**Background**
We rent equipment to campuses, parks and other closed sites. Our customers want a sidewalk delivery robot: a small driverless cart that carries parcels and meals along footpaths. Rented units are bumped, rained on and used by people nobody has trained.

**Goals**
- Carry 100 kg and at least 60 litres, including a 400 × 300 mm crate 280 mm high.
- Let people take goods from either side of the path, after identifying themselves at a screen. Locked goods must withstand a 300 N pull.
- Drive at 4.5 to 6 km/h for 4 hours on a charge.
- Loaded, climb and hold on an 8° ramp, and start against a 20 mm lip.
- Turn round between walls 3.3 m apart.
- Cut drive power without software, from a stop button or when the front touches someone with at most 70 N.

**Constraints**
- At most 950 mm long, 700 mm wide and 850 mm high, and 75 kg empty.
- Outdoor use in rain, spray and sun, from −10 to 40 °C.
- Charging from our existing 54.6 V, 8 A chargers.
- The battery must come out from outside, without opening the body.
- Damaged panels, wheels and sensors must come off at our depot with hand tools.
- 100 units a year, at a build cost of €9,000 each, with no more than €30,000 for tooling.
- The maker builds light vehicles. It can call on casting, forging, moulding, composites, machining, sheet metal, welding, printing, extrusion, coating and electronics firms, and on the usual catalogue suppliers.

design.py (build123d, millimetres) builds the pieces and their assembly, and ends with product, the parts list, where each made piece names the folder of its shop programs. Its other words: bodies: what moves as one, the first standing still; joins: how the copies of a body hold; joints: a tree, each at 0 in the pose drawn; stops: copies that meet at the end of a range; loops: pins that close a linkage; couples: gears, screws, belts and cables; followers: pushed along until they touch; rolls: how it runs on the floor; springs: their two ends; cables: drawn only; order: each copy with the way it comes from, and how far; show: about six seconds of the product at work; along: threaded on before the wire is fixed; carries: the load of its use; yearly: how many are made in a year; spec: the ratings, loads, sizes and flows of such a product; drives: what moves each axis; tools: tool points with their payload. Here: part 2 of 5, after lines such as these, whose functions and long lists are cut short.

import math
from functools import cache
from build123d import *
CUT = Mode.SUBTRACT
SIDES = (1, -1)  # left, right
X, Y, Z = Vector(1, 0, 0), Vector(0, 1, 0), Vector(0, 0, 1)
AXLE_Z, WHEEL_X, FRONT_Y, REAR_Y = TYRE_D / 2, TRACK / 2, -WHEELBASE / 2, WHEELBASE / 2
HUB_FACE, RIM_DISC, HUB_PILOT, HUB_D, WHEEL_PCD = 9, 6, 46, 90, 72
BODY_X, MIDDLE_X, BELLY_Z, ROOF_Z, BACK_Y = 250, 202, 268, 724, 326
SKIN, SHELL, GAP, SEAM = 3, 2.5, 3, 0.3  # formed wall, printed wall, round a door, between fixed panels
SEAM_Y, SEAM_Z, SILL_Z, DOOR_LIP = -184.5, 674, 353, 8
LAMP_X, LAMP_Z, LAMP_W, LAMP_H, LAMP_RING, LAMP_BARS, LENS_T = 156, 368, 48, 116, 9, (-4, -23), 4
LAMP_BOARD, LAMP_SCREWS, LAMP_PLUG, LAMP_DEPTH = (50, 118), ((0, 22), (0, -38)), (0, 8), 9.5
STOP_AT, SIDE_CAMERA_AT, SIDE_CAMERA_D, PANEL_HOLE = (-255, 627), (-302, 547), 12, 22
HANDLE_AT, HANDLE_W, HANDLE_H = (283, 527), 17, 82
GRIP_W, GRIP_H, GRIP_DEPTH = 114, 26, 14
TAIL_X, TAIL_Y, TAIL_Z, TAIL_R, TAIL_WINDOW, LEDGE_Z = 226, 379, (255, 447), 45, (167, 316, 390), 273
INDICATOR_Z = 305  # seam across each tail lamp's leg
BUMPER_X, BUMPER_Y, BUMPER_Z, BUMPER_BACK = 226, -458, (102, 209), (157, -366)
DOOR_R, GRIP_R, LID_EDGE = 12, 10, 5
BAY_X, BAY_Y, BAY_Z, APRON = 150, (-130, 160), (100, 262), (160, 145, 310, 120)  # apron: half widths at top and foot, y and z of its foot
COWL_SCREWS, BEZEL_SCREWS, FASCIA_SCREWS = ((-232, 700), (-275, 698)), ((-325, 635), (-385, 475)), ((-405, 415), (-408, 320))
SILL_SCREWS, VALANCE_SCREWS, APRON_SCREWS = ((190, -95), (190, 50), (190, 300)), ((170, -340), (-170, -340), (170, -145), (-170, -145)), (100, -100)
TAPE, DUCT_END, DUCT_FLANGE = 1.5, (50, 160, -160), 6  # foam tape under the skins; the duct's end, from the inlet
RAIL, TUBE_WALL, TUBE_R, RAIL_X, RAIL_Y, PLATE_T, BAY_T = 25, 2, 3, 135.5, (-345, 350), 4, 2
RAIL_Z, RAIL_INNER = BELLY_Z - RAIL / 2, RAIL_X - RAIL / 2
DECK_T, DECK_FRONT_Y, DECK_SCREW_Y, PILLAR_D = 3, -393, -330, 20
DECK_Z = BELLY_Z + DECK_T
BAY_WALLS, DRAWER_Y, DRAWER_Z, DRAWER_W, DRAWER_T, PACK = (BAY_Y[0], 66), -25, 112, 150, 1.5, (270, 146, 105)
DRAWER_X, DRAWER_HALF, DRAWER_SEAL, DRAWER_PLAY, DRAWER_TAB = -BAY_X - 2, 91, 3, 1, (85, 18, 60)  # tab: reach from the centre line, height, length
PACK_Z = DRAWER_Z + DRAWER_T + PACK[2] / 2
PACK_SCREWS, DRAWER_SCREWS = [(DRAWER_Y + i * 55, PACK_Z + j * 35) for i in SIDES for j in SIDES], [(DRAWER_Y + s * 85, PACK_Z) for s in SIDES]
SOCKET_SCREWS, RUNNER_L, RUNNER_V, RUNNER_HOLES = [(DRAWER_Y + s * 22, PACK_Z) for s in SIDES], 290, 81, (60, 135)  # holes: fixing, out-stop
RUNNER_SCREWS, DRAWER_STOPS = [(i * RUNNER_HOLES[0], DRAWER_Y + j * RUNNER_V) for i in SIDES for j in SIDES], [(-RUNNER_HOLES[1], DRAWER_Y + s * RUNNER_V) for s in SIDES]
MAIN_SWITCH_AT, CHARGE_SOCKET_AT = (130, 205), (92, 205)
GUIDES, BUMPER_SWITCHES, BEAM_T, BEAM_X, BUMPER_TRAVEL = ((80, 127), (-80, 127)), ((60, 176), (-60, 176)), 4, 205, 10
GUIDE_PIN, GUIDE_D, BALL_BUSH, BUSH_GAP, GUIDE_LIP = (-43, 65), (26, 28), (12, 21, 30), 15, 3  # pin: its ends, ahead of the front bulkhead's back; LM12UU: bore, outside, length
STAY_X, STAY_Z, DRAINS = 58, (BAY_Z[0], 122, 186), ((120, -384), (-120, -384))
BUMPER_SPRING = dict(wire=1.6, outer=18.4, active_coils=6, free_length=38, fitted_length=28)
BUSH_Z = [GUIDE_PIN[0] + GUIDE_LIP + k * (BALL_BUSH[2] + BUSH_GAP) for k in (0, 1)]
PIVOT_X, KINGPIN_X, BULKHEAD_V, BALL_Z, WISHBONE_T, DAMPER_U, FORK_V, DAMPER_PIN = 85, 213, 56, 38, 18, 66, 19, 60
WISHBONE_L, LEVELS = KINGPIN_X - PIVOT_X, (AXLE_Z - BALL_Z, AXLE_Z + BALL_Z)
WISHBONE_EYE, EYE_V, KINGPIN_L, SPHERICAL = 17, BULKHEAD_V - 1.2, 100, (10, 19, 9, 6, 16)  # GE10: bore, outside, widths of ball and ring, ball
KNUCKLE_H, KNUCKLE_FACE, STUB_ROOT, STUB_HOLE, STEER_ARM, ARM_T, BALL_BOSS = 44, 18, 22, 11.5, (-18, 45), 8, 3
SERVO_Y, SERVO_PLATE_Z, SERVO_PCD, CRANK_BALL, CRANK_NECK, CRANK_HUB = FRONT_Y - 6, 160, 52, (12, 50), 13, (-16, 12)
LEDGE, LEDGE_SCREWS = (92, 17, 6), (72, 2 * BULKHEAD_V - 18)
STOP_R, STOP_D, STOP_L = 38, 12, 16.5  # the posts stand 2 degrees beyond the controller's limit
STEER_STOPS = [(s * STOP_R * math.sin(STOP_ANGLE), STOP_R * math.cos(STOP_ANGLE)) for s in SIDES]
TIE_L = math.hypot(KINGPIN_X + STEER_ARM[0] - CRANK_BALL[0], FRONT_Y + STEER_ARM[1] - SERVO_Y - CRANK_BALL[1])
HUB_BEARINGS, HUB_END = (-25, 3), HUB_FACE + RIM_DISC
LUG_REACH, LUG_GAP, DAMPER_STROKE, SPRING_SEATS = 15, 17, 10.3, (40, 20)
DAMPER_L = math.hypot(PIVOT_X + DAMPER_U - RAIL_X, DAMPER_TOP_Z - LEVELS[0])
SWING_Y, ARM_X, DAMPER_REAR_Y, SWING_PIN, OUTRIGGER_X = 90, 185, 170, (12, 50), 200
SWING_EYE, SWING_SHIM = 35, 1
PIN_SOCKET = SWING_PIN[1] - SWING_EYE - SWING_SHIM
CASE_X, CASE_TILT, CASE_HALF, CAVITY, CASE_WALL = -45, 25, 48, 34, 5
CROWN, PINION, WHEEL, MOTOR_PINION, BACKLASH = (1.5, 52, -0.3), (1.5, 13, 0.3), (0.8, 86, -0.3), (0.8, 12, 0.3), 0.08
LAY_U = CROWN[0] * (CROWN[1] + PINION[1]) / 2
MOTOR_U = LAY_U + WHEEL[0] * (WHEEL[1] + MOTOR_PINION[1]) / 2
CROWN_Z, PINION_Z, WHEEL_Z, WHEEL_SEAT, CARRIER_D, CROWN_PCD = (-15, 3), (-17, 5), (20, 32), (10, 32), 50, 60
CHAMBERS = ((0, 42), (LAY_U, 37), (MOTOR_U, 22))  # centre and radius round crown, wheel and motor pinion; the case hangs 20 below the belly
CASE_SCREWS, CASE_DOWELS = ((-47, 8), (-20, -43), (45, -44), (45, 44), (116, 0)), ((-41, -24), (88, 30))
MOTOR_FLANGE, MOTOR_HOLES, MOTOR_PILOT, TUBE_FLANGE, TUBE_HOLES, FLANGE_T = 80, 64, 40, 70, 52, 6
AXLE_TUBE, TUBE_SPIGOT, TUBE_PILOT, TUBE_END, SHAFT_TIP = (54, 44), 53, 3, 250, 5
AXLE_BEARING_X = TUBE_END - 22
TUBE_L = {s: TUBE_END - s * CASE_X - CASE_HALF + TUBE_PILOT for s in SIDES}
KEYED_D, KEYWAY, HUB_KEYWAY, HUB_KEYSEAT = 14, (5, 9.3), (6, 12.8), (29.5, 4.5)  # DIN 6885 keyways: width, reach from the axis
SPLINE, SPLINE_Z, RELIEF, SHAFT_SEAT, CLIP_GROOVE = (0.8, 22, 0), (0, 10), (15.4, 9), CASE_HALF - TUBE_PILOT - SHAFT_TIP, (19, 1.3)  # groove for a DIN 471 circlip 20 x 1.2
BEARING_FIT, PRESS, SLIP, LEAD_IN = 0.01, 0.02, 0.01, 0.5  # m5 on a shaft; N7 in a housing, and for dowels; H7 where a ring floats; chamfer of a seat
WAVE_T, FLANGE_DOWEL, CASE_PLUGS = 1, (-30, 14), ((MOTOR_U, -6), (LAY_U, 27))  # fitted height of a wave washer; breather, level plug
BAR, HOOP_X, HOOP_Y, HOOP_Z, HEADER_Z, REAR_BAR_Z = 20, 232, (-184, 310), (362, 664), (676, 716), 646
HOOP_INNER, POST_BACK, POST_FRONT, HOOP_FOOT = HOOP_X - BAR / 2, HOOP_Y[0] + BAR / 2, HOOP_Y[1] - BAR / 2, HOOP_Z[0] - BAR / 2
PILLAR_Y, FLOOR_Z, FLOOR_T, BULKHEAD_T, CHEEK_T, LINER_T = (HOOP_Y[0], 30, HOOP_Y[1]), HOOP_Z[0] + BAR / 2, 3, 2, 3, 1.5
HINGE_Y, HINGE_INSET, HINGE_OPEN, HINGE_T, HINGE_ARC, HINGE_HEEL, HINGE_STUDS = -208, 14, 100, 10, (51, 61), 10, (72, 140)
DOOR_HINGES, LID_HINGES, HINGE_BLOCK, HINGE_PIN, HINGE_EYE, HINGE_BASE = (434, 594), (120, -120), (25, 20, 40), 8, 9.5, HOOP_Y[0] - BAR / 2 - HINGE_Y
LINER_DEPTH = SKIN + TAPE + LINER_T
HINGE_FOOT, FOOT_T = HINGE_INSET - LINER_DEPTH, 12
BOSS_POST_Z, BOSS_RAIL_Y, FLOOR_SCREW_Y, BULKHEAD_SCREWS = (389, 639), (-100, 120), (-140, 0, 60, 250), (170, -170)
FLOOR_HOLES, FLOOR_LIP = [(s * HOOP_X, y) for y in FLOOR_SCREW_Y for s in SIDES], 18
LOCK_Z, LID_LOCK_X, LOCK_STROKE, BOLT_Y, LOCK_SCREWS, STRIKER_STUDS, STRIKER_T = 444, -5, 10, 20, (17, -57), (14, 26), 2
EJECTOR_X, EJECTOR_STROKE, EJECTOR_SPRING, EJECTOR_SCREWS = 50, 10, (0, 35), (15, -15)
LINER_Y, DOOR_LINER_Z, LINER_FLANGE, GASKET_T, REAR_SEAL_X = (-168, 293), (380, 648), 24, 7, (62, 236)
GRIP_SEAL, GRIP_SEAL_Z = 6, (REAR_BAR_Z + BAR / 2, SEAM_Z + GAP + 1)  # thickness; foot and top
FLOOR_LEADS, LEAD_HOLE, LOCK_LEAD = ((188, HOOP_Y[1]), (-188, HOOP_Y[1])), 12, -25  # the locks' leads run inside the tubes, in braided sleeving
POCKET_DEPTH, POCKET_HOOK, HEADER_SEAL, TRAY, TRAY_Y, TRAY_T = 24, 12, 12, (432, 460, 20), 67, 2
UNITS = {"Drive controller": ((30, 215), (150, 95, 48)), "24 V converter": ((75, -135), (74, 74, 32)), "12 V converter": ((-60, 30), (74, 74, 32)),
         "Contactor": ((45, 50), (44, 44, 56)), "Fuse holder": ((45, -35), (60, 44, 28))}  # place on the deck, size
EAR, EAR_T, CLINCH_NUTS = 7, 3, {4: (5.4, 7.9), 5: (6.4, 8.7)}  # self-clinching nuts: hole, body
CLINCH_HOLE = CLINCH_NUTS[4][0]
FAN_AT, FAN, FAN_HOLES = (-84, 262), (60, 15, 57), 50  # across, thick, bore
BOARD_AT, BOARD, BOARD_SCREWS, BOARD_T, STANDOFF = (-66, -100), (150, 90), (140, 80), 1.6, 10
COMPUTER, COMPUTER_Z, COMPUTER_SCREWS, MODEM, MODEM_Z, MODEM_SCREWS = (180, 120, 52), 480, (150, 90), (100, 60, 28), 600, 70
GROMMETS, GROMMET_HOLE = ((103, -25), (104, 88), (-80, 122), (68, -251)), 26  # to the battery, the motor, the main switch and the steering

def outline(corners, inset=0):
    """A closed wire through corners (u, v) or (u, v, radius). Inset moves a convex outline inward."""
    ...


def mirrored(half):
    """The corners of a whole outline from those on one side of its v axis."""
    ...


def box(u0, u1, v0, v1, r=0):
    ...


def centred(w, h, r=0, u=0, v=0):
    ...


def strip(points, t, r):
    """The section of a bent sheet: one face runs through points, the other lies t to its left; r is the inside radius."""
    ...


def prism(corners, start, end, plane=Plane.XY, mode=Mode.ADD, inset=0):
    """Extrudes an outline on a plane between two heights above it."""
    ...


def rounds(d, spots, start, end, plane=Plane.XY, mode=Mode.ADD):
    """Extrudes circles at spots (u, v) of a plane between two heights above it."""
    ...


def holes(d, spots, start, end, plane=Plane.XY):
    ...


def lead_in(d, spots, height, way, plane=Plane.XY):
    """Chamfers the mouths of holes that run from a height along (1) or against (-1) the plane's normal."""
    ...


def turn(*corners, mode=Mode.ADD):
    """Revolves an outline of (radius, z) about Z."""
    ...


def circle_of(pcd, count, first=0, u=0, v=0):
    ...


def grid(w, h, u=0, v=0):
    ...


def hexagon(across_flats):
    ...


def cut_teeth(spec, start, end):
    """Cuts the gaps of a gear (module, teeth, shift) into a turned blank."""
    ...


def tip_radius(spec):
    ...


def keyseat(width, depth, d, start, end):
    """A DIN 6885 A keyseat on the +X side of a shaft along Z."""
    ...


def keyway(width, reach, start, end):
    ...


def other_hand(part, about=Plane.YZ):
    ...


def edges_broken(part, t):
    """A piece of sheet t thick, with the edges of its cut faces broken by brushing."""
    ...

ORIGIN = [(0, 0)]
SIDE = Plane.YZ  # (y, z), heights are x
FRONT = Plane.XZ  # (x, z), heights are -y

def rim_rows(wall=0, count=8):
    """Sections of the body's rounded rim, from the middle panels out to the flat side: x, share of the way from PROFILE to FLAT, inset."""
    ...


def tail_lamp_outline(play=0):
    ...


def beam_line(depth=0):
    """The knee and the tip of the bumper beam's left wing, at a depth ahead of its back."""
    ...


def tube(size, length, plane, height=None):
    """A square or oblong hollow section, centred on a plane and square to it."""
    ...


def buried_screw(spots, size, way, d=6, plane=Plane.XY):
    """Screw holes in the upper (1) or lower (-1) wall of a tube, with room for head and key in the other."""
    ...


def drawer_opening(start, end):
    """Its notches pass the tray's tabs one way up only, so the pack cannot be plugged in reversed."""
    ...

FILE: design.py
@cache
def bent_bay():
    (low, high), (front, back) = BAY_Z, BAY_Y
    with BuildPart() as bay:
        prism(strip([(-BAY_X, high), (-BAY_X, low), (BAY_X, low), (BAY_X, high)], BAY_T, BAY_T), -back, -front, FRONT)
        drawer_opening(-BAY_X, BAY_T - BAY_X)
        holes(CLINCH_NUTS[5][0], DRAWER_SCREWS, -BAY_X, BAY_T - BAY_X, SIDE)
        holes(PANEL_HOLE + 0.3, [MAIN_SWITCH_AT, CHARGE_SOCKET_AT], -BAY_X, BAY_T - BAY_X, SIDE)
        holes(4.5, SOCKET_SCREWS, BAY_X - BAY_T, BAY_X, SIDE)
        holes(22.3, [(SWING_Y, AXLE_Z)], -BAY_X, BAY_X, SIDE)
        holes(4.5, RUNNER_SCREWS + DRAWER_STOPS, low, low + BAY_T)
        holes(10, [(s * RAIL_X, PILLAR_Y[1]) for s in SIDES], low, low + BAY_T)  # drains, and a key's way to the middle pillars
    return bay.part


@cache
def make_battery_bay():
    return edges_broken(bent_bay(), BAY_T)


@cache
def make_bay_wall():
    inner, floor = BAY_X - BAY_T, BAY_Z[0] + BAY_T
    with BuildPart() as wall:
        prism(mirrored([(inner, floor, 3), (inner, BELLY_Z - RAIL), (RAIL_INNER - 1, BELLY_Z - RAIL), (RAIL_INNER - 1, BELLY_Z - SEAM)]), 0, BAY_T, FRONT)
    return wall.part


@cache
def make_pivot_bar():
    """Each swing pin's shoulder is sunk in it, so that no bending reaches the thread."""
    half = ARM_X - SWING_EYE / 2 - SWING_SHIM
    with BuildPart() as bar:
        turn((0, -half), (10.5, -half), (11, 0.5 - half), (11, half - 0.5), (10.5, half), (0, half))
        for s in SIDES:
            holes(10, ORIGIN, *sorted((s * half, s * (half - PIN_SOCKET - 22))))
            holes(SWING_PIN[0], ORIGIN, *sorted((s * half, s * (half - PIN_SOCKET))))
            lead_in(SWING_PIN[0], ORIGIN, s * half, -s)
    return bar.part


@cache
def make_front_bulkhead():
    foot = LEVELS[0] - WISHBONE_T / 2
    with BuildPart() as plate:
        prism(mirrored([(42, 105, 15), (66, foot, 10), (PIVOT_X + 15, foot, 9), (PIVOT_X + 15, 190, 30), (RAIL_INNER, 228, 10), (RAIL_INNER, BELLY_Z - 2)]), -PLATE_T / 2, PLATE_T / 2, FRONT)
        prism(box(-80, 80, 188, 248, 14), -PLATE_T, PLATE_T, FRONT, CUT)
        holes(8.1, [(s * PIVOT_X, z) for s in SIDES for z in LEVELS], -PLATE_T, PLATE_T, FRONT)
        holes(GUIDE_D[0] + 0.2, GUIDES, -PLATE_T, PLATE_T, FRONT)  # in the rear plate, a key's way to the guide pins
        for s in SIDES:
            prism(box(s * STAY_X - PLATE_T / 2, s * STAY_X + PLATE_T / 2, *STAY_Z[:2]), -PLATE_T, PLATE_T, FRONT, CUT, -0.15)
        holes(12.4, BUMPER_SWITCHES, -PLATE_T, PLATE_T, FRONT)
    return plate.part


@cache
def make_stay():
    """Runs through both bulkheads and leads the blows on wheels and bumper into the bay's floor."""
    (low, bar, top), front, back = STAY_Z, FRONT_Y - BULKHEAD_V - PLATE_T - 3, FRONT_Y + BULKHEAD_V + PLATE_T
    with BuildPart() as stay:
        prism([(front, low, 1), (BAY_Y[0], low), (BAY_Y[0], bar + 18), (back + 6, top, 3), (back, top), (back, bar), (front, bar, 1)], -PLATE_T / 2, PLATE_T / 2, SIDE)
    return stay.part


@cache
def make_servo_ledge():
    length, width, t = LEDGE
    with BuildPart() as ledge:
        prism([(-length / 2, BULKHEAD_V - width, 3), (length / 2, BULKHEAD_V - width, 3), (length / 2, BULKHEAD_V), (-length / 2, BULKHEAD_V)], 0, t)
        holes(6, grid(*LEDGE_SCREWS)[::2], 0, t)
    return ledge.part


@cache
def make_servo_plate():
    """Screwed under the ledges: it comes out downward with servo and crank."""
    with BuildPart() as plate:
        prism(centred(96, 2 * BULKHEAD_V - 1, 3, 0, FRONT_Y - SERVO_Y), 0, PLATE_T)
        holes(30.2, ORIGIN, 0, PLATE_T)
        holes(5.5, circle_of(SERVO_PCD, 4), 0, PLATE_T)
        holes(6.6, grid(*LEDGE_SCREWS, 0, FRONT_Y - SERVO_Y), 0, PLATE_T)
        holes(STOP_D + 0.2, STEER_STOPS, 0, PLATE_T)
    return plate.part


@cache
def make_steering_stop():
    with BuildPart() as post:
        rounds(STOP_D, ORIGIN, -STOP_L, 0)
    return post.part


@cache
def make_bumper_guide():
    """Holds two sealed ball bushes, which the spring keeps against its lip. On balls the bumper cannot jam, wherever it is struck."""
    tail, nose, bore, (r, collar) = GUIDE_PIN[0], GUIDE_PIN[1] - BUMPER_TRAVEL, (BALL_BUSH[1] + SLIP) / 2, (d / 2 for d in GUIDE_D)
    with BuildPart() as guide:
        turn((7, tail), (r - 0.5, tail), (r, tail + 0.5), (r, PLATE_T), (collar, PLATE_T), (collar, nose - 0.5), (collar - 0.5, nose), (bore + 0.5, nose), (bore, nose - 0.5),
             (bore, BUSH_Z[0]), (7, BUSH_Z[0]))
    return guide.part


def make_bush_spacer():
    return sleeve(16, 20, BUSH_GAP)


@cache
def bent_beam():
    """Its wings back the foam ahead of the wheels."""
    half = [corner[:2] for corner in beam_line()]
    with BuildPart() as beam:
        prism(strip([*half[::-1], *((-x, y) for x, y in half)], BEAM_T, BEAM_T), BUMPER_Z[0] + 10, BUMPER_Z[1] - 10)
        holes(8.4, GUIDES, -BUMPER_BACK[1], BEAM_T - BUMPER_BACK[1], FRONT)
    return beam.part


@cache
def make_bumper_beam():
    return edges_broken(bent_beam(), BEAM_T)


@cache
def make_bumper_spring():
    with BuildPart() as spring:
        rounds(BUMPER_SPRING["outer"], ORIGIN, 0, BUMPER_SPRING["fitted_length"])
        holes(BUMPER_SPRING["outer"] - 2 * BUMPER_SPRING["wire"], ORIGIN, 0, BUMPER_SPRING["fitted_length"])
    return spring.part


def ears(name):
    """Where a unit on the deck is screwed down."""
    (x, y), (w, _, _) = UNITS[name]
    return [(x + s * (w / 2 + EAR), y) for s in SIDES]


FAN_SCREWS = grid(FAN_HOLES, FAN_HOLES, *FAN_AT)
NUTS_ON_DECK = [*VALANCE_SCREWS, *((s * x, y) for s in SIDES for x, y in SILL_SCREWS)]
NUTS_UNDER_DECK = [*(p for name in UNITS for p in ears(name)), *FAN_SCREWS]
PILLARS = [(s * RAIL_X, y) for s in SIDES for y in PILLAR_Y]


@cache
def make_deck():
    with BuildPart() as deck:
        prism(mirrored([(MIDDLE_X - 0.5, DECK_FRONT_Y, 3), (MIDDLE_X - 0.5, BACK_Y - 1, 3), (APRON[0], BACK_Y - 1, 3), (APRON[0], RAIL_Y[1], 3)]), 0, DECK_T)
        holes(6.6, PILLARS, 0, DECK_T)
        holes(4.5, [(s * RAIL_X, DECK_SCREW_Y) for s in SIDES], 0, DECK_T)
        holes(CLINCH_HOLE, NUTS_ON_DECK + NUTS_UNDER_DECK, 0, DECK_T)
        holes(FAN[2] - 3, [FAN_AT], 0, DECK_T)
        holes(4.2, grid(*BOARD_SCREWS, *BOARD_AT), 0, DECK_T)
        holes(GROMMET_HOLE, GROMMETS, 0, DECK_T)
        holes(5, DRAINS, 0, DECK_T)
    return deck.part


@cache
def bent_apron():
    top, foot, y, z = APRON
    with BuildPart() as apron:
        prism(strip([(RAIL_Y[1], DECK_Z), (RAIL_Y[1], BELLY_Z - RAIL - 3), (y, z)], LINER_T, LINER_T), -top, top, SIDE)
        prism(mirrored([(foot, z - 2), (top, BELLY_Z - RAIL - 10), (top, DECK_Z)]), -400, -300, FRONT, Mode.INTERSECT)
        holes(4.5, [(x, RAIL_Z) for x in APRON_SCREWS], -400, -300, FRONT)
    return apron.part


@cache
def make_apron():
    return edges_broken(bent_apron(), LINER_T)


@cache
def make_drawer_tray():
    """The tabs at its inner end run in the runners' grooves: they hold it down, and meet the stop screws when it is 190 out."""
    (reach, high, length), half = DRAWER_TAB, DRAWER_W / 2
    with BuildPart() as tray:
        prism(strip([(-reach, high), (-half, high), (-half, 0), (half, 0), (half, high), (reach, high)], DRAWER_T, DRAWER_T), 0, PACK[0], SIDE)
        prism(box(-reach, reach, high - 4, high + DRAWER_T), 0, PACK[0] - length, SIDE, CUT)
        for x in (75, 195):
            prism(centred(95, 100, 10, x), 0, DRAWER_T, mode=CUT)
    return tray.part


DRAWER_FACE = box(DRAWER_Y - DRAWER_HALF, DRAWER_Y + DRAWER_HALF, DRAWER_Z - 8, PACK_Z + PACK[2] / 2 + 8.5, 3)


@cache
def make_drawer_front():
    with BuildPart() as front:
        prism(DRAWER_FACE, -BAY_T, 0, SIDE)
        holes(5.5, PACK_SCREWS + DRAWER_SCREWS, -BAY_T, 0, SIDE)
    return front.part


@cache
def make_drawer_handle():
    span, foot, deep = 45, 62, 28
    with BuildPart() as handle:
        prism(strip([(0, -foot), (0, -span), (BAY_T - deep, -span), (BAY_T - deep, span), (0, span), (0, foot)], BAY_T, BAY_T), -9, 9)
    return handle.part


@cache
def make_drawer_gasket():
    """Drawn free: the drawer's bolts squeeze it by a third."""
    with BuildPart() as gasket:
        prism(DRAWER_FACE, -DRAWER_SEAL, 0, SIDE, inset=0.5)
        drawer_opening(-DRAWER_SEAL, 0)
        holes(5.5, DRAWER_SCREWS, -DRAWER_SEAL, 0, SIDE)
    return gasket.part


@cache
def make_drawer_runner():
    """Carries the tray, guides its side and holds its tab down. Y counts from the drawer's centre line, and each end is flared."""
    (reach, high, _), half, side, back = DRAWER_TAB, RUNNER_L / 2, DRAWER_W / 2 + DRAWER_PLAY, DRAWER_HALF - 0.5
    ledge = DRAWER_Z - BAY_Z[0] - BAY_T
    low, lip = ledge + high - 2, ledge + high + DRAWER_T + 0.8
    with BuildPart() as runner:
        prism([(side - 12, 0), (back, 0), (back, lip + 4), (side, lip + 4), (side, lip), (reach + DRAWER_PLAY, lip), (reach + DRAWER_PLAY, low), (side, low), (side, ledge), (side - 12, ledge)], -half, half, SIDE)
        for s in SIDES:
            prism([(s * half, side), (s * (half - 6), side), (s * half, side + 2)], ledge, lip + 4, mode=CUT)
            prism([(s * half, ledge), (s * (half - 6), ledge), (s * half, ledge - 1.5)], -side - 2, 0, FRONT, CUT)
            prism([(s * half, lip), (s * (half - 6), lip), (s * half, lip + 1.5)], -reach - DRAWER_PLAY, 0, FRONT, CUT)
        for start, end in ((-126, -69), (-51, 51), (69, 126)):
            prism(box(start, end, 3, low - 3, 3), -back, -side - 3, FRONT, CUT)
        holes(2.7, [(s * RUNNER_HOLES[0], RUNNER_V) for s in SIDES], 0, 12)
        holes(3.4, [(s * RUNNER_HOLES[1], RUNNER_V) for s in SIDES], 0, lip + 4)
    return runner.part


# ---------------------------------------------------------------- front suspension and steering

@cache
def make_wishbone():
    """Upper and lower alike: X runs from the pivot to the kingpin, and the damper stands in the fork. The spherical bearing is pressed against a shoulder on the knuckle's side, +Z."""
    half, eye, pad, seat = WISHBONE_T / 2, EYE_V - 14, DAMPER_PIN / 2, [(WISHBONE_L, 0)]
    side = [(WISHBONE_L + WISHBONE_EYE, WISHBONE_EYE, WISHBONE_EYE - 1), (WISHBONE_L - 24, WISHBONE_EYE, 20), (DAMPER_U + 14, pad, 8), (DAMPER_U - 14, pad, 12), (14, EYE_V, 12),
            (-half, EYE_V, 1), (-half, eye, 1), (half + 2, eye, 12), (42, FORK_V, 12), (DAMPER_U + 14, FORK_V, 7)]
    with BuildPart() as wishbone:
        prism(side + [(u, -v, r) for u, v, r in reversed(side)], -half, half)
        holes(10 - PRESS, ORIGIN, -EYE_V, EYE_V, FRONT)
        holes(8.1, [(DAMPER_U, 0)], -pad, pad, FRONT)
        holes(SPHERICAL[1] - PRESS, seat, -half, SPHERICAL[3] / 2)
        holes(SPHERICAL[4] + 0.5, seat, -half, half)
        lead_in(SPHERICAL[1] - PRESS, seat, -half, 1)
        for s in SIDES:
            lead_in(10 - PRESS, ORIGIN, s * EYE_V, -s, FRONT)
    return wishbone.part


@cache
def knuckle_blank():
    (u, v), half = STEER_ARM, KNUCKLE_H / 2
    with BuildPart() as blank:
        prism(box(-KNUCKLE_FACE, KNUCKLE_FACE, -17, 17, 5), -half, half)
        prism([(-KNUCKLE_FACE, 0), (13, 0), (13, 17), (6, 17, 7), (u + 6, v + 9, 8), (u - 14, v + 5, 8), (-KNUCKLE_FACE, 20, 15)], -ARM_T / 2, ARM_T / 2)
        rounds(10, [STEER_ARM], -ARM_T / 2 - BALL_BOSS, ARM_T / 2 + BALL_BOSS)
    return blank.part


@cache
def make_knuckle():
    """Left and right alike, one upside down: Z is the kingpin, X the stub axle."""
    with BuildPart() as knuckle:
        add(knuckle_blank())
        holes(6, [STEER_ARM], -KNUCKLE_H, KNUCKLE_H)
        holes(10, ORIGIN, -KNUCKLE_H, KNUCKLE_H)
        holes(STUB_ROOT, ORIGIN, -KNUCKLE_FACE, KNUCKLE_FACE, SIDE)
        lead_in(STUB_ROOT, ORIGIN, KNUCKLE_FACE, -1, SIDE)
        for s in SIDES:
            lead_in(10, ORIGIN, s * KNUCKLE_H / 2, -s)
    return knuckle.part


@cache
def make_stub_axle():
    """Pressed into the knuckle; the kingpin passes through its root. Z counts from the kingpin."""
    root, seat, end = STUB_ROOT / 2 + 0.02, WHEEL_X - KINGPIN_X + HUB_BEARINGS[0], WHEEL_X - KINGPIN_X + HUB_BEARINGS[1] + 9.7
    with BuildPart() as stub:
        turn((0, 1 - KNUCKLE_FACE), (root - 0.5, 1 - KNUCKLE_FACE), (root, 2.5 - KNUCKLE_FACE), (root, KNUCKLE_FACE), (14, KNUCKLE_FACE), (14, seat - 3), (11, seat - 3), (11, seat),
             (8.5, seat), (8.5, end - 0.5), (8, end), (0, end))
        holes(8, ORIGIN, end - 18, end)
        holes(STUB_HOLE, ORIGIN, -root, root, FRONT)  # passes the kingpin up to 4 degrees askew
    return stub.part


def hub_flange():
    holes(8, circle_of(WHEEL_PCD, 4), HUB_FACE - 10, HUB_FACE)


@cache
def make_front_hub():
    (inner, outer), r, seat = HUB_BEARINGS, HUB_PILOT / 2, (35 - PRESS) / 2
    with BuildPart() as hub:
        turn((18, inner - 2), (r - 0.5, inner - 2), (r, inner - 1.5), (r, HUB_FACE - 10, 3), (HUB_D / 2, HUB_FACE - 10), (HUB_D / 2, HUB_FACE), (r, HUB_FACE), (r, HUB_END - 0.5), (r - 0.5, HUB_END),
             (18, HUB_END), (seat, HUB_END - 0.5), (seat, outer), (15.5, outer), (15.5, inner + 10), (seat, inner + 10), (seat, inner - 1.5))  # two 6003 bearings
        hub_flange()
    return hub.part


@cache
def sleeve(bore, d, length):
    with BuildPart() as spacer:
        turn((bore / 2, 0), (d / 2 - 0.3, 0), (d / 2, 0.3), (d / 2, length - 0.3), (d / 2 - 0.3, length), (bore / 2, length))
    return spacer.part


def make_hub_spacer():
    return sleeve(17.2, 22, HUB_BEARINGS[1] - HUB_BEARINGS[0] - 10)


def make_kingpin_spacer():
    return sleeve(10.2, 13, BALL_Z - (SPHERICAL[2] + KNUCKLE_H) / 2)


def make_kingpin_collar():
    return sleeve(10.2, 13, (KINGPIN_L - SPHERICAL[2]) / 2 - BALL_Z)


def make_damper_spacer():
    return sleeve(8.2, 13, FORK_V - LUG_GAP / 2)


@cache
def make_steering_crank():
    (u, v), n = CRANK_BALL, CRANK_NECK
    with BuildPart() as crank:
        prism(mirrored([(n, -n, n), (n, v - 14, 8), (u + 8, v - 6, 6), (u + 8, v + 5.5, 5)]), 0, ARM_T)
        rounds(2 * n, ORIGIN, *CRANK_HUB)
        rounds(10, [(u, v), (-u, v)], -BALL_BOSS, 0)
        holes(6, [(u, v), (-u, v)], -BALL_BOSS, ARM_T)
        holes(KEYED_D, ORIGIN, *CRANK_HUB)
        keyway(*KEYWAY, *CRANK_HUB)  # for a DIN 6885 key 5 x 5
    return crank.part


@cache
def make_tie_rod():
    """Toe is set by half turns of a rod end, and kept by its jam nut."""
    half = TIE_L / 2 - 22
    with BuildPart() as rod:
        turn((0, -half), (4.5, -half), (5, 0.5 - half), (5, half - 0.5), (4.5, half), (0, half))
        holes(6, ORIGIN, half - 18, half)
        holes(6, ORIGIN, -half, 18 - half)
    return rod.part


# ---------------------------------------------------------------- rear axle

def chambers(wall):
    with BuildSketch() as plan:
        for u, r in CHAMBERS:
            with Locations((u, 0)):
                Circle(r + wall)
        for (a, p), (b, q) in zip(CHAMBERS, CHAMBERS[1:]):
            sin = (p - q) / (b - a)
            rim = [(u + (r + wall) * sin, (r + wall) * math.sqrt(1 - sin ** 2)) for u, r in ((a, p), (b, q))]
            add(Face(outline([(rim[0][0], -rim[0][1]), (rim[1][0], -rim[1][1]), rim[1], rim[0]])))
    return plan.sketch


@cache
def case_plan(motor_flange=False):
    with BuildSketch() as plan:
        add(chambers(CASE_WALL))
        if motor_flange:
            add(Face(outline(centred(MOTOR_FLANGE + 2, MOTOR_FLANGE + 2, 8, MOTOR_U))))
        with Locations(*CASE_SCREWS, *CASE_DOWELS):
            Circle(6.5)
        offset(amount=9)
        offset(amount=-9)  # leaves R9 beside each lug
    return plan.sketch


def case_half(way):
    """The half of the gear case on the +Z (1) or -Z (-1) side of the joint. The outer rings slide in their seats, and wave washers in the cover take up the end play."""
    span, floor, dowel = lambda a, b: sorted((way * a, way * b)), CAVITY + WAVE_T * (way < 0), [(FLANGE_DOWEL[0], way * FLANGE_DOWEL[1])]
    extrude(case_plan(), CASE_HALF, dir=Z * way)
    if way > 0:
        extrude(Pos(0, 0, CASE_HALF) * case_plan(True), CASE_HALF - CAVITY - 2, dir=-Z)
    extrude(chambers(0), CAVITY, dir=Z * way, mode=CUT)
    for u, (_, d, width) in ((0, BEARINGS["6805"]), (LAY_U, BEARINGS["6001"])):
        holes(d + SLIP, [(u, 0)], *span(CAVITY, floor + width))
        lead_in(d + SLIP, [(u, 0)], way * CAVITY, way)
    holes(20, [(LAY_U, 0)], *span(CAVITY, floor + 9))
    holes(32, ORIGIN, *span(CAVITY, CASE_HALF))
    holes(6, grid(TUBE_HOLES, TUBE_HOLES), *span(CAVITY, CASE_HALF))
    for d, spots, mouth, end in ((TUBE_SPIGOT, ORIGIN, CASE_HALF, CASE_HALF - TUBE_PILOT), (4 - PRESS, dowel, CASE_HALF, CASE_HALF - 8), (5 - PRESS * way, CASE_DOWELS, 0, 10)):
        holes(d, spots, *span(mouth, end))
        lead_in(d, spots, way * mouth, way if end > mouth else -way)


@cache
def make_gear_case():
    with BuildPart() as case:
        case_half(1)
        holes(5, CASE_SCREWS, 0, 15)
        holes(MOTOR_PILOT, [(MOTOR_U, 0)], CAVITY, CASE_HALF)
        lead_in(MOTOR_PILOT, [(MOTOR_U, 0)], CASE_HALF, -1)
        holes(6, grid(MOTOR_HOLES, MOTOR_HOLES, MOTOR_U), CAVITY, CASE_HALF)
    return case.part


@cache
def make_gear_case_cover():
    with BuildPart() as cover:
        case_half(-1)
        holes(5.5, CASE_SCREWS, -CASE_HALF, 0)
        holes(8, CASE_PLUGS, -CASE_HALF, -CAVITY)  # filled through the breather's hole with NLGI 00 gear grease, up to the level plug
    return cover.part


@cache
def crown_blank():
    (low, high), r, bore = CROWN_Z, tip_radius(CROWN), CARRIER_D / 2 + 0.02
    with BuildPart() as blank:
        turn((bore + 0.5, low), (r - 0.5, low), (r, low + 0.5), (r, high - 0.5), (r - 0.5, high), (bore + 0.5, high), (bore, high - 0.5), (bore, low + 0.5))
    return blank.part


@cache
def make_crown_wheel():
    with BuildPart() as crown:
        add(crown_blank())
        cut_teeth(CROWN, *CROWN_Z)
        holes(4.5, circle_of(CROWN_PCD, 6), *CROWN_Z)
    return crown.part


@cache
def wheel_blank():
    (low, high), foot, r = WHEEL_Z, WHEEL_SEAT[0], tip_radius(WHEEL)
    with BuildPart() as blank:
        turn((7.3, foot), (12.7, foot), (13, foot + 0.3), (13, low, 1), (r - 0.3, low), (r, low + 0.3), (r, high - 0.3), (r - 0.3, high), (7.3, high), (7, high - 0.3), (7, foot + 0.3))
    return blank.part


@cache
def make_layshaft_wheel():
    with BuildPart() as wheel:
        add(wheel_blank())
        cut_teeth(WHEEL, *WHEEL_Z)
        keyway(*KEYWAY, *WHEEL_SEAT)  # for a DIN 6885 key 5 x 5
    return wheel.part


@cache
def layshaft_blank():
    (low, high), r, end, seat = PINION_Z, tip_radius(PINION), CAVITY + 8, (12 + BEARING_FIT) / 2
    with BuildPart() as blank:
        turn((0, -end), (5.5, -end), (seat, 0.5 - end), (seat, -CAVITY), (8, -CAVITY), (8, low), (r - 0.5, low), (r, low + 0.5), (r, high - 0.5), (r - 0.5, high), (8, high),
             (8, WHEEL_SEAT[0]), (6.99, WHEEL_SEAT[0]), (6.99, WHEEL_Z[1]), (seat, WHEEL_Z[1]), (seat, end - 0.5), (5.5, end), (0, end))
    return blank.part


@cache
def make_layshaft():
    with BuildPart() as shaft:
        add(layshaft_blank())
        cut_teeth(PINION, *PINION_Z)
        keyseat(KEYWAY[0], 3, KEYED_D, WHEEL_SEAT[0] + 1, WHEEL_SEAT[1] - 1)
    return shaft.part


@cache
def axle_tube(side):
    """Z counts from the end in the gear case. A 6204 bearing sits in each end, and a 35 x 47 x 7 seal outside."""
    length, (r, bore), step = TUBE_L[side], (d / 2 for d in AXLE_TUBE), TUBE_PILOT + FLANGE_T
    seat, spigot, fit = length - TUBE_END + AXLE_BEARING_X, TUBE_SPIGOT / 2 - 0.02, (47 - PRESS) / 2
    with BuildPart() as axle:
        turn((24, 0), (spigot - 0.5, 0), (spigot, 0.5), (spigot, step), (r, step), (r, length - 0.5), (r - 0.5, length), (24, length), (fit, length - 0.5),
             (fit, seat), (bore, seat), (bore, 14), (fit, 14), (fit, 0.5))
    return axle.part


def make_left_axle_tube():
    return axle_tube(1)


def make_right_axle_tube():
    return axle_tube(-1)


@cache
def make_tube_flange():
    with BuildPart() as flange:
        prism(centred(TUBE_FLANGE, TUBE_FLANGE, 7), 0, FLANGE_T)
        holes(TUBE_SPIGOT + 0.2, ORIGIN, 0, FLANGE_T)
        holes(6.6, grid(TUBE_HOLES, TUBE_HOLES), 0, FLANGE_T)
        holes(4 + PRESS, [FLANGE_DOWEL], 0, FLANGE_T)  # clocks the pivot's eye
    return flange.part


@cache
def make_trailing_arm():
    """Two of these flank each rear damper's foot."""
    with BuildPart() as arm:
        prism([(SWING_Y - 19, 108, 18), (160, 98, 60), (REAR_Y + 35, 92, 34), (REAR_Y + 35, 162, 34), (222, 162, 25), (190, 128, 20), (140, 128, 30), (108, 146, 20), (SWING_Y - 19, 146, 18)], -PLATE_T / 2, PLATE_T / 2, SIDE)
        holes(AXLE_TUBE[0] + 0.3, [(REAR_Y, AXLE_Z)], -PLATE_T, PLATE_T, SIDE)
        holes(24.3, [(SWING_Y, AXLE_Z)], -PLATE_T, PLATE_T, SIDE)
        holes(8.2, [(DAMPER_REAR_Y, RAIL_Z - DAMPER_L)], -PLATE_T, PLATE_T, SIDE)
    return arm.part


def make_pivot_sleeve():
    return sleeve(14, 24, SWING_EYE - 2.4)


@cache
def half_shaft_blank(side):
    """Z counts from the tip in the differential."""
    inner, tip, seat = SHAFT_SEAT, tip_radius(SPLINE), (20 + BEARING_FIT) / 2
    outer, end = (x - side * CASE_X - SHAFT_TIP for x in (AXLE_BEARING_X, WHEEL_X + HUB_END - 0.5))
    with BuildPart() as shaft:
        turn((0, 0), (tip - 0.5, 0), (tip, 0.5), (tip, inner - 3.2), (seat, inner - 2.8), (seat, inner + 14), (12.5, inner + 14), (12.5, outer), (seat, outer), (seat, end - 0.5), (9.5, end), (0, end))
        holes(8, ORIGIN, end - 18, end)
    return shaft.part


@cache
def half_shaft(side):
    """Splined in the differential and keyed in the hub. A circlip behind the inner bearing takes the wheel's outward pull."""
    (d, width), end = CLIP_GROOVE, half_shaft_blank(side).bounding_box().max.Z
    with BuildPart() as shaft:
        add(half_shaft_blank(side))
        turn(*box(d / 2, d, SHAFT_SEAT - width, SHAFT_SEAT), mode=CUT)
        turn(*box(RELIEF[0] / 2, d, SPLINE_Z[1], SPLINE_Z[1] + RELIEF[1]), mode=CUT)  # the hob runs out here
        keyseat(HUB_KEYWAY[0], 3.5, 20, *(end - back for back in HUB_KEYSEAT))
        cut_teeth(SPLINE, *SPLINE_Z)
    return shaft.part


def make_left_half_shaft():
    return half_shaft(1)


def make_right_half_shaft():
    return half_shaft(-1)

@cache
def make_rear_hub():
    foot, r = AXLE_BEARING_X + 14 - WHEEL_X, HUB_PILOT / 2
    with BuildPart() as hub:
        turn((10.3, foot), (14, foot), (14, foot + 1), (17, foot + 1), (17.5, foot + 2), (17.5, HUB_FACE - 10, 3), (HUB_D / 2, HUB_FACE - 10), (HUB_D / 2, HUB_FACE), (r, HUB_FACE),
             (r, HUB_END - 0.5), (r - 0.5, HUB_END), (10.3, HUB_END), (10.025, HUB_END - 0.3), (10.025, foot + 0.3))
        keyway(*HUB_KEYWAY, foot, HUB_END)  # for a DIN 6885 key 6 x 6
        hub_flange()
    return hub.part


# ---------------------------------------------------------------- skeleton, hinges and liners

@cache
def make_pillar():
    length = HOOP_FOOT - DECK_Z
    with BuildPart() as pillar:
        turn((0, 0), (PILLAR_D / 2 - 0.5, 0), (PILLAR_D / 2, 0.5), (PILLAR_D / 2, length - 0.5), (PILLAR_D / 2 - 0.5, length), (0, length))
        holes(6, ORIGIN, 0, 19)
        holes(6, ORIGIN, length - 19, length)
    return pillar.part


FRONT_POST_Z, REAR_POST_Z = (HOOP_FOOT + HEADER_Z[0]) / 2, sum(HOOP_Z) / 2


@cache
def make_front_post():
    with BuildPart() as post:
        tube(BAR, HEADER_Z[0] - HOOP_FOOT, Plane.XY)
        buried_screw([(0, z - FRONT_POST_Z) for z in BOSS_POST_Z], BAR, 1, 4, FRONT)
    return post.part


@cache
def make_rear_post():
    """Left and right alike, one turned about; the leads enter and leave by its -X wall."""
    with BuildPart() as post:
        tube(BAR, HOOP_Z[1] - HOOP_Z[0] + BAR, Plane.XY)
        holes(3.4, [(0, LOCK_Z + w - REAR_POST_Z) for w in LOCK_SCREWS], -BAR, BAR, FRONT)
        holes(LEAD_HOLE, [(0, LOCK_Z + LOCK_LEAD - REAR_POST_Z)], -BAR, BAR, FRONT)
        holes(LEAD_HOLE - 2, [(0, z - REAR_POST_Z) for z in (HOOP_Z[0], REAR_BAR_Z)], -BAR, 0, SIDE)
    return post.part


@cache
def make_top_bar():
    with BuildPart() as bar:
        tube(BAR, POST_FRONT - POST_BACK, FRONT)
    return bar.part


@cache
def make_bottom_bar():
    with BuildPart() as bar:
        add(make_top_bar())
        buried_screw([(0, y - sum(HOOP_Y) / 2) for y in BOSS_RAIL_Y], BAR, -1, 4)
        holes(6, [(0, y - sum(HOOP_Y) / 2) for y in FLOOR_SCREW_Y], 0, BAR)  # for rivet nuts M4
    return bar.part


@cache
def make_floor_bar():
    with BuildPart() as bar:
        tube(BAR, 2 * HOOP_INNER, SIDE)
        buried_screw([(s * RAIL_X, 0) for s in SIDES], BAR, -1)
        holes(LEAD_HOLE, [(x, 0) for x, _ in FLOOR_LEADS], -BAR, 0)
        holes(3.4, [(x, 0) for x in BULKHEAD_SCREWS], -BAR, 0, FRONT)
    return bar.part


@cache
def make_lock_bar():
    with BuildPart() as bar:
        tube(BAR, 2 * HOOP_INNER, SIDE)
        holes(3.4, [(LID_LOCK_X + w, 0) for w in LOCK_SCREWS] + [(EJECTOR_X + w, 0) for w in EJECTOR_SCREWS], 0, BAR, FRONT)
        holes(LEAD_HOLE, [(LID_LOCK_X + LOCK_LEAD, 0)], 0, BAR, FRONT)
    return bar.part


@cache
def make_header():
    high, half = HEADER_Z[1] - HEADER_Z[0], HOOP_X + BAR / 2
    with BuildPart() as header:
        tube(BAR, 2 * half, SIDE, high)
        prism(mirrored([(half, -high / 2), (half - high, high / 2)]), -BAR, BAR, FRONT, Mode.INTERSECT)
        holes(3.4, [(x, 0) for x in BULKHEAD_SCREWS], -BAR, 0, FRONT)
    return header.part


@cache
def make_cheek():
    """Carries cowl, bezel and fascia, and reaches round the door hinges."""
    back = HOOP_Y[0] - BAR / 2
    with BuildPart() as cheek:
        prism([(back, HOOP_FOOT), (back, FLOOR_Z), (-275, 395, 20), (-275, 640, 20), (back, HEADER_Z[0] + 2), (back, HEADER_Z[1] - 4), (-262, HEADER_Z[1] - 4, 30), (-292, 704, 5), (-292, 662, 5),
               (-345, 655, 8), (-339, 597, 10), (-420, 441, 20), (-430, 300, 15), (-300, HOOP_FOOT, 40)], 0, CHEEK_T, SIDE)
        prism([(-305, 395, 12), (-305, 575, 10), (-385, 430, 12), (-388, 350, 12)], 0, CHEEK_T, SIDE, CUT)
        prism(centred(14, 28, 6, HINGE_Y, ROOF_Z - HINGE_INSET + 7), 0, CHEEK_T, SIDE, CUT)  # the way of reamer and drift to the lid's hinges
        holes(CLINCH_HOLE, COWL_SCREWS + BEZEL_SCREWS + FASCIA_SCREWS, 0, CHEEK_T, SIDE)
    return cheek.part


BULKHEAD_HOLES = [(x, z) for x in BULKHEAD_SCREWS for z in (HOOP_Z[0], sum(HEADER_Z) / 2)]
COMPUTER_HOLES = grid(*COMPUTER_SCREWS, 0, COMPUTER_Z) + [(s * MODEM_SCREWS / 2, MODEM_Z) for s in SIDES]


@cache
def make_bulkhead():
    with BuildPart() as wall:
        prism(mirrored([(HOOP_INNER - 1, HOOP_FOOT, 2), (HOOP_INNER - 1, 690, 5), (200, HEADER_Z[1] - 3, 5)]), -BULKHEAD_T, 0, FRONT)
        notch = 2 * (HINGE_ARC[1] + 1.5)  # the hinge arms pass here
        for spot in [(s * (BODY_X - HINGE_INSET), z) for s in SIDES for z in DOOR_HINGES]:
            prism(centred(notch, HINGE_T + 3, 2, *spot), -BULKHEAD_T, 0, FRONT, CUT)
        for x in LID_HINGES:
            prism(centred(HINGE_T + 3, notch, 2, x, ROOF_Z - HINGE_INSET), -BULKHEAD_T, 0, FRONT, CUT)
        holes(4.5, COMPUTER_HOLES + BULKHEAD_HOLES, -BULKHEAD_T, 0, FRONT)
    return wall.part


def floor_panel(section, flat):
    """Half of the cargo floor. A lip stiffens its outer edge, and it comes out through a door to bare the electrics."""
    edge = HOOP_X + BAR / 2 - 1
    with BuildPart() as floor:
        prism(strip(section, FLOOR_T, FLOOR_T), 2 - HOOP_INNER, HOOP_INNER - 2, SIDE)
        prism(box(-edge, edge, *flat), 0, FLOOR_T)
        holes(4.5, FLOOR_HOLES, 0, FLOOR_T)
    return floor.part


@cache
def make_front_floor():
    lip, seam = POST_BACK + BULKHEAD_T + 1, PILLAR_Y[1] - 0.5
    return floor_panel([(lip, FLOOR_LIP), (lip, 0), (seam, 0)], (lip + 3 * FLOOR_T, seam))


@cache
def make_rear_floor():
    seam, lip = PILLAR_Y[1] + 0.5, POST_FRONT + 9
    return floor_panel([(seam, 0), (lip, 0), (lip, FLOOR_LIP)], (seam, POST_FRONT - 1))


def tray_form(wall=0, skirt=0):
    """The cargo tray as one solid, or the room inside a wall, carried up by skirt."""
    (w, l, high), lean = TRAY, 10
    with BuildPart() as solid:
        rim = Plane.XY.offset(high + skirt) * Face(outline(centred(w, l, 24), wall - skirt * math.tan(math.radians(lean))))
        extrude(rim, high + skirt - wall, dir=-Z, taper=lean)
        fillet(solid.edges().group_by(Axis.Z)[0], 6 - wall)
    return solid.part


@cache
def make_cargo_tray():
    """One watertight pan over both floors: it holds three litres of a spill, and lifts out to be washed."""
    with BuildPart() as tray:
        add(tray_form())
        add(tray_form(TRAY_T, 2), mode=CUT)
    return tray.part


@cache
def make_panel_boss():
    """Bonded inside a side panel; its face z = 0 bears on the skeleton."""
    with BuildPart() as boss:
        prism(box(-7, BODY_X - SKIN - HOOP_X, -8, 8, 2), -18, 0)
        prism(box(BODY_X - SKIN - HOOP_X - 3, BODY_X - SKIN - HOOP_X, -15, 15), -18, 0)
        holes(5, ORIGIN, -13, 0)  # for a heat-set insert M4 x 8
    return boss.part


@cache
def make_hinge_arm():
    """A gooseneck, drawn shut. Its heel lands on the floor of the block's slot when open."""
    inner, outer = HINGE_ARC
    with BuildPart() as arm:
        with BuildSketch(Plane.XY.offset(-HINGE_T / 2)):
            Circle(outer)
            Circle(inner, mode=CUT)
            add(Face(outline([(0, 0), (90, 8), (90, 90), (-90, 90), (-90, 6)])), mode=CUT)
            heel = math.sqrt(outer ** 2 - HINGE_HEEL ** 2) - 1
            add(Rot(0, 0, -HINGE_OPEN) * Face(outline([(HINGE_HEEL, 0), (3, 6), (-6, 0), (2, 1 - outer, 1), (HINGE_HEEL, -heel)])))
            Circle(8.5)
            add(Face(outline(box(inner, HINGE_STUDS[1] + 8, HINGE_FOOT - FOOT_T, HINGE_FOOT))))
        extrude(amount=HINGE_T)
        holes(HINGE_EYE, ORIGIN, -HINGE_T, HINGE_T)  # for the friction ring
        lead_in(HINGE_EYE, ORIGIN, HINGE_T / 2, -1)
        holes(4.5, [(u, 0) for u in HINGE_STUDS], -HINGE_FOOT, FOOT_T - HINGE_FOOT, FRONT)
    return arm.part


@cache
def make_hinge_block():
    """Welded to the skeleton."""
    length, depth, width = HINGE_BLOCK
    with BuildPart() as block:
        prism(box(HINGE_BASE - length, HINGE_BASE, 7 - depth, 7), -width / 2, width / 2)
        prism(box(-length, HINGE_HEEL, -depth, depth), -HINGE_T / 2 - 0.2, HINGE_T / 2 + 0.2, mode=CUT)
        holes(HINGE_PIN - PRESS, ORIGIN, -width, width)
        for s in SIDES:
            lead_in(HINGE_PIN - PRESS, ORIGIN, s * width / 2, -s)
    return block.part


LINER_STUDS = [HINGE_Y + u for u in HINGE_STUDS]


@cache
def make_left_door_liner():
    (low, high), (front, back), face = DOOR_LINER_Z, LINER_Y, BODY_X - SKIN - TAPE
    with BuildPart() as liner:
        prism(strip([(face - LINER_FLANGE, low), (face, low), (face, high), (face - LINER_FLANGE, high)], LINER_T, LINER_T), -back, -front, FRONT)
        prism(box(-50, 235, low + 32, high - 32, 25), face - LINER_T, face, SIDE, CUT)
        prism(box(HANDLE_AT[0] - HANDLE_W - POCKET_HOOK + 2, back + 10, HANDLE_AT[1] - HANDLE_H / 2 - 7, HANDLE_AT[1] + HANDLE_H / 2 + 7, 4), face - LINER_T, face, SIDE, CUT)
        holes(4, [(y, z) for y in LINER_STUDS for z in DOOR_HINGES] + [(POST_FRONT - BOLT_Y, LOCK_Z + w) for w in STRIKER_STUDS], face - LINER_T, face, SIDE)
    return liner.part


@cache
def make_right_door_liner():
    return other_hand(make_left_door_liner())


@cache
def make_lid_liner():
    top, brim, front, back = ROOF_Z - LINER_DEPTH, SEAM_Z + GASKET_T - 2, LINER_Y[0], BACK_Y - 9
    with BuildPart() as liner:
        prism(strip([(-242, brim), (-212, brim), (-175, top), (175, top), (212, brim), (242, brim)], LINER_T, LINER_T), -back, -front, FRONT)
        prism(box(-145, 145, -50, 255, 25), top, top + LINER_T, mode=CUT)
        holes(4, [(x, y) for x in LID_HINGES for y in LINER_STUDS] + [(LID_LOCK_X + w, POST_FRONT - BOLT_Y) for w in STRIKER_STUDS], top, top + LINER_T)
    return liner.part


def tape_frame(outside, inside, t, plane):
    """Acrylic foam tape between plastic and aluminium. Over 40 K the plastic grows 0.6 at each end: 40% of shear in the thinnest, which bears 300."""
    with BuildPart() as tape:
        prism(outside, 0, t, plane)
        prism(inside, 0, t, plane, CUT)
    return tape.part


@cache
def make_door_tape():
    low, high = DOOR_LINER_Z
    return tape_frame(box(LINER_Y[0] + 3, 253, low + 6, high - 6, 3), box(LINER_Y[0] + 23, 237, low + 26, high - 26, 3), TAPE, SIDE)


@cache
def make_lid_tape():
    return tape_frame(box(-170, 170, LINER_Y[0] + 3, LINER_Y[1], 3), box(-150, 150, LINER_Y[0] + 23, 262, 3), TAPE, Plane.XY)


@cache
def make_panel_tape():
    opening = box(-HOOP_X + 7, HOOP_X - 7, HOOP_Z[0] + 7, REAR_BAR_Z - 7, 2)
    return tape_frame(box(-HOOP_X - 6, HOOP_X + 6, HOOP_Z[0] - 7, REAR_BAR_Z + 7, 2), opening, BACK_Y - SKIN - POST_FRONT - BAR, FRONT)


DOOR_REACH, LID_REACH = BODY_X - LINER_DEPTH - HOOP_X, ROOF_Z - LINER_DEPTH - REAR_BAR_Z


@cache
def striker(reach):
    """Z is the lock bolt's axis, X points out to the liner."""
    with BuildPart() as angle:
        prism(strip([(-11, 2), (reach, 2), (reach, STRIKER_STUDS[1] + 7)], STRIKER_T, STRIKER_T), -11, 11, FRONT)
        prism(box(-5.2, 5.6, -6.5, 6.5, 0.5), 2, 2 + STRIKER_T, mode=CUT)  # the gasket's give takes up the depth, and 1.5 a side the rest
        holes(4.5, [(0, w) for w in STRIKER_STUDS], reach - STRIKER_T, reach, SIDE)
    return angle.part


def make_door_striker():
    return striker(DOOR_REACH)


def make_lid_striker():
    return striker(LID_REACH)


@cache
def make_door_gasket():
    """Soft semi-closed-cell EPDM of about 3 kPa, drawn free: the door squeezes it by 2, which leaves some 17 N on the lock bolt."""
    opening = box(POST_BACK, POST_FRONT, FLOOR_Z, HOOP_Z[1] - BAR / 2, 3)
    with BuildPart() as gasket:
        prism(opening, 0, GASKET_T, SIDE, inset=-7.5)
        prism(opening, 0, GASKET_T, SIDE, CUT)
    return gasket.part


@cache
def make_lid_gasket():
    with BuildPart() as gasket:
        prism(box(-7, 7, POST_BACK, POST_FRONT + BAR, 2), 0, GASKET_T)
    return gasket.part


@cache
def make_header_gasket():
    """An arch under the whole seam ahead of the lid, down to the door gaskets; the skin squeezes it by 2."""
    (low, high), half, foot = HEADER_Z, HOOP_X + BAR / 2, HOOP_Z[1] - 2
    curve = [(x, ROOF_Z - (ROOF_Z - SEAM_Z) * share - inset) for x, share, inset in rim_rows(SKIN - 2, 16)]
    with BuildPart() as gasket:
        prism(mirrored([(curve[-1][0], foot), *reversed(curve)]), -HEADER_SEAL / 2, HEADER_SEAL / 2, FRONT)
        prism(mirrored([(half, foot - 1), (half, low), (half - high + low, high)]), -HEADER_SEAL, HEADER_SEAL, FRONT, CUT)
    return gasket.part


@cache
def make_grip_gasket():
    """A cradle inside the rear panel's notch, from one rear seal to the other; the lid's grip squeezes it by 1."""
    notch = box(-GRIP_W / 2, GRIP_W / 2, SEAM_Z - GRIP_H / 2, ROOF_Z, GRIP_R)
    with BuildPart() as gasket:
        prism(box(-REAR_SEAL_X[0], REAR_SEAL_X[0], *GRIP_SEAL_Z, 0.5), 0, GRIP_SEAL, FRONT)
        prism(notch, 0, GRIP_SEAL, FRONT, CUT, inset=-2)
    return gasket.part


@cache
def tail_lamp_layer(t, play=0):
    with BuildPart() as layer:
        prism(tail_lamp_outline(play), -t / 2, t / 2, FRONT)
    return layer.part


def tail_lens(low, high):
    with BuildPart() as lens:
        add(tail_lamp_layer(LENS_T))
        prism(box(0, BODY_X, low, high), -LENS_T, LENS_T, FRONT, Mode.INTERSECT)
    return lens.part


@cache
def make_tail_lens():
    return tail_lens(INDICATOR_Z + SEAM, TAIL_Z[1])


@cache
def make_indicator_lens():
    return tail_lens(TAIL_Z[0], INDICATOR_Z - SEAM)


@cache
def make_control_board():
    with BuildPart() as board:
        prism(centred(*BOARD, 3), 0, BOARD_T)
        holes(3.2, grid(*BOARD_SCREWS), 0, BOARD_T)
    return board.part


@cache
def make_lamp_board():
    with BuildPart() as board:
        prism(centred(*LAMP_BOARD, 10), 0, BOARD_T)
        holes(3.2, LAMP_SCREWS, 0, BOARD_T)
    return board.part


# ---------------------------------------------------------------- standard parts

CAP_HEADS = {3: (5.5, 2.5), 4: (7, 3), 5: (8.5, 4), 6: (10, 5), 8: (13, 6)}  # across, key
BUTTON_HEADS = {3: (5.7, 1.65, 2), 4: (7.6, 2.2, 2.5), 5: (9.5, 2.75, 3), 6: (10.5, 3.3, 4)}  # across, high, key
PAN_HEADS = {2.9: (5.5, 2.4), 3.5: (6.6, 2.9), 4.2: (8, 3.5)}
SHOULDER_SCREWS = {8: (13, 5.5, 6, 11), 10: (16, 7, 8, 13), 12: (18, 9, 10, 16)}  # head across and high, thread and its length
NUTS = {4: (7, 5), 6: (10, 7), 8: (13, 9.2), 10: (14, 0), 12: (18, 0), 18: (24, 0), 22: (27, 0)}  # across flats, height with a nylon insert
BEARINGS = {"6001": (12, 28, 8), "6003": (17, 35, 10), "6204": (20, 47, 14), "6805": (25, 37, 7)}
ROD_ENDS = {6: (20, 6.75, 12.7, 9, 14, 36)}  # head across and thick, ball across and wide, thread from and to


@cache
def cap_screw(d, length):
    head, key = CAP_HEADS[d]
    with BuildPart() as screw:
        turn((0, -length), (d / 2, -length), (d / 2, 0), (head / 2, 0), (head / 2, 0.9 * d), (head / 2 - 0.1 * d, d), (0, d))
        prism(hexagon(key), d / 2, d, mode=CUT)
    return screw.part


@cache
def button_screw(d, length):
    head, high, key = BUTTON_HEADS[d]
    with BuildPart() as screw:
        turn((0, -length), (d / 2, -length), (d / 2, 0), (head / 2, 0), (head / 2, 0.2 * high), (0.4 * head, 0.65 * high), (0.21 * head, high), (0, high))
        prism(hexagon(key), 0.4 * high, high, mode=CUT)
    return screw.part


@cache
def tapping_screw(d, length):
    head, high = PAN_HEADS[d]
    with BuildPart() as screw:
        turn((0, -length), (0.1 * d, -length), (d / 2, 0.8 * d - length), (d / 2, 0), (head / 2, 0), (head / 2, 0.55 * high), (0.32 * head, high), (0, high))
        for w, h in ((0.55 * head, 0.12 * head), (0.12 * head, 0.55 * head)):
            prism(centred(w, h), 0.4 * high, high, mode=CUT)
    return screw.part


@cache
def hex_bolt(d, length):
    with BuildPart() as bolt:
        prism(hexagon(NUTS[d][0]), 0, 0.66 * d)
        rounds(d, ORIGIN, -length, 0)
    return bolt.part


@cache
def shoulder_screw(d, length):
    head, high, thread, tail = SHOULDER_SCREWS[d]
    with BuildPart() as screw:
        turn((0, -length - tail), (thread / 2, -length - tail), (thread / 2, -length), (d / 2 - 0.02, -length), (d / 2 - 0.02, 0), (head / 2, 0), (head / 2, high - 0.6), (head / 2 - 0.6, high), (0, high))
        prism(hexagon(d / 2), high / 2, high, mode=CUT)
    return screw.part


@cache
def nut(d, thin=0):
    across, high = NUTS[d]
    with BuildPart() as part:
        prism(hexagon(across), 0, thin or 0.7 * high)
        if not thin:
            rounds(0.92 * across, ORIGIN, 0, high)
        holes(d, ORIGIN, 0, thin or high)
    return part.part


@cache
def ring(bore, d, start, end):
    """Washers, shims, inserts, standoffs, studs and dowels."""
    with BuildPart() as part:
        rounds(d, ORIGIN, start, end)
        if bore:
            holes(bore, ORIGIN, start, end)
    return part.part


@cache
def clinch_nut(d=4):
    hole, body = CLINCH_NUTS[d]
    with BuildPart() as part:
        turn((d / 2, -0.9), (hole / 2, -0.9), (hole / 2, 0), (body / 2, 0), (body / 2, 2), (d / 2, 2))
    return part.part


@cache
def rivet_nut():
    """M4, as set in a tube's wall."""
    with BuildPart() as part:
        turn((2, 0), (3, 0), (3, -TUBE_WALL), (4.2, -TUBE_WALL), (4.2, -TUBE_WALL - 1), (3, -TUBE_WALL - 1.5), (3, -10), (2, -10))
    return part.part


@cache
def key_bolt():
    """Its round head takes only its own tubular key."""
    with BuildPart() as part:
        turn((0, -10), (2.5, -10), (2.5, 0), (6, 0), (6, 9), (5, 10), (4.5, 10), (4.5, 5), (3, 5), (3, 10), (0, 10))
    return part.part


@cache
def circlip():
    bore = CLIP_GROOVE[0]
    with BuildPart() as part:
        rounds(bore + 4.2, [(-0.5, 0)], -1.2, 0)
        rounds(5, [(bore / 2 + 1.2, s * 3.5) for s in SIDES], -1.2, 0)
        holes(bore, ORIGIN, -1.2, 0)
        holes(2, [(bore / 2 + 1.7, s * 3.5) for s in SIDES], -1.2, 0)
        prism(box(0, bore, -1.2, 1.2), -1.2, 0, mode=CUT)
    return part.part


@cache
def rear_seal():
    """Its leg sticks inside the rear panel, and the lid squeezes its bulb from 4.2 to 3."""
    with BuildPart() as part:
        prism([(0, -10), (0, 0), (2.5, 0), (2.5, 4.2, 1.5), (-3, 4.2, 1.5), (-3, 0), (-2, -1), (-2, -10)], *REAR_SEAL_X, SIDE)
    return part.part


@cache
def key(width, length):
    """DIN 6885 A; X counts from the floor of its seat."""
    with BuildPart() as part:
        prism(box(-width / 2, width / 2, 0, length, width / 2), 0, width, SIDE)
    return part.part


@cache
def flanged_bush(bore, flange):
    with BuildPart() as bush:
        turn((bore / 2 + 0.02, -9), (bore / 2 + 1, -9), (bore / 2 + 1, 0), (flange / 2, 0), (flange / 2, 1), (bore / 2 + 0.02, 1))
    return bush.part


@cache
def inner_ring(name):
    bore, d, width = BEARINGS[name]
    return ring(bore, bore + 0.32 * (d - bore), 0, width)


@cache
def outer_ring(name):
    bore, d, width = BEARINGS[name]
    gap, land = (bore + 0.32 * (d - bore)) / 2 + 0.05, (d - 0.32 * (d - bore)) / 2
    with BuildPart() as part:
        turn((gap, 0.3), (land, 0.3), (land, 0), (d / 2, 0), (d / 2, width), (land, width), (land, width - 0.3), (gap, width - 0.3))
    return part.part


@cache
def rod_end(d):
    """ISO 12240-4 male rod end: its ball's axis is Z, its shank points to -X."""
    head, thick, ball, _, _, length = ROD_ENDS[d]
    with BuildPart() as housing:
        rounds(head, ORIGIN, -thick / 2, thick / 2)
        rounds(d, ORIGIN, -length, 0, SIDE)
        Sphere(ball / 2 + 0.04, mode=CUT)
    return housing.part


@cache
def rod_end_ball(d):
    _, _, ball, wide, _, _ = ROD_ENDS[d]
    with BuildPart() as part:
        Sphere(ball / 2)
        prism(centred(ball + 1, ball + 1), -wide / 2, wide / 2, mode=Mode.INTERSECT)
        holes(d + 0.1, ORIGIN, -wide, wide)
    return part.part
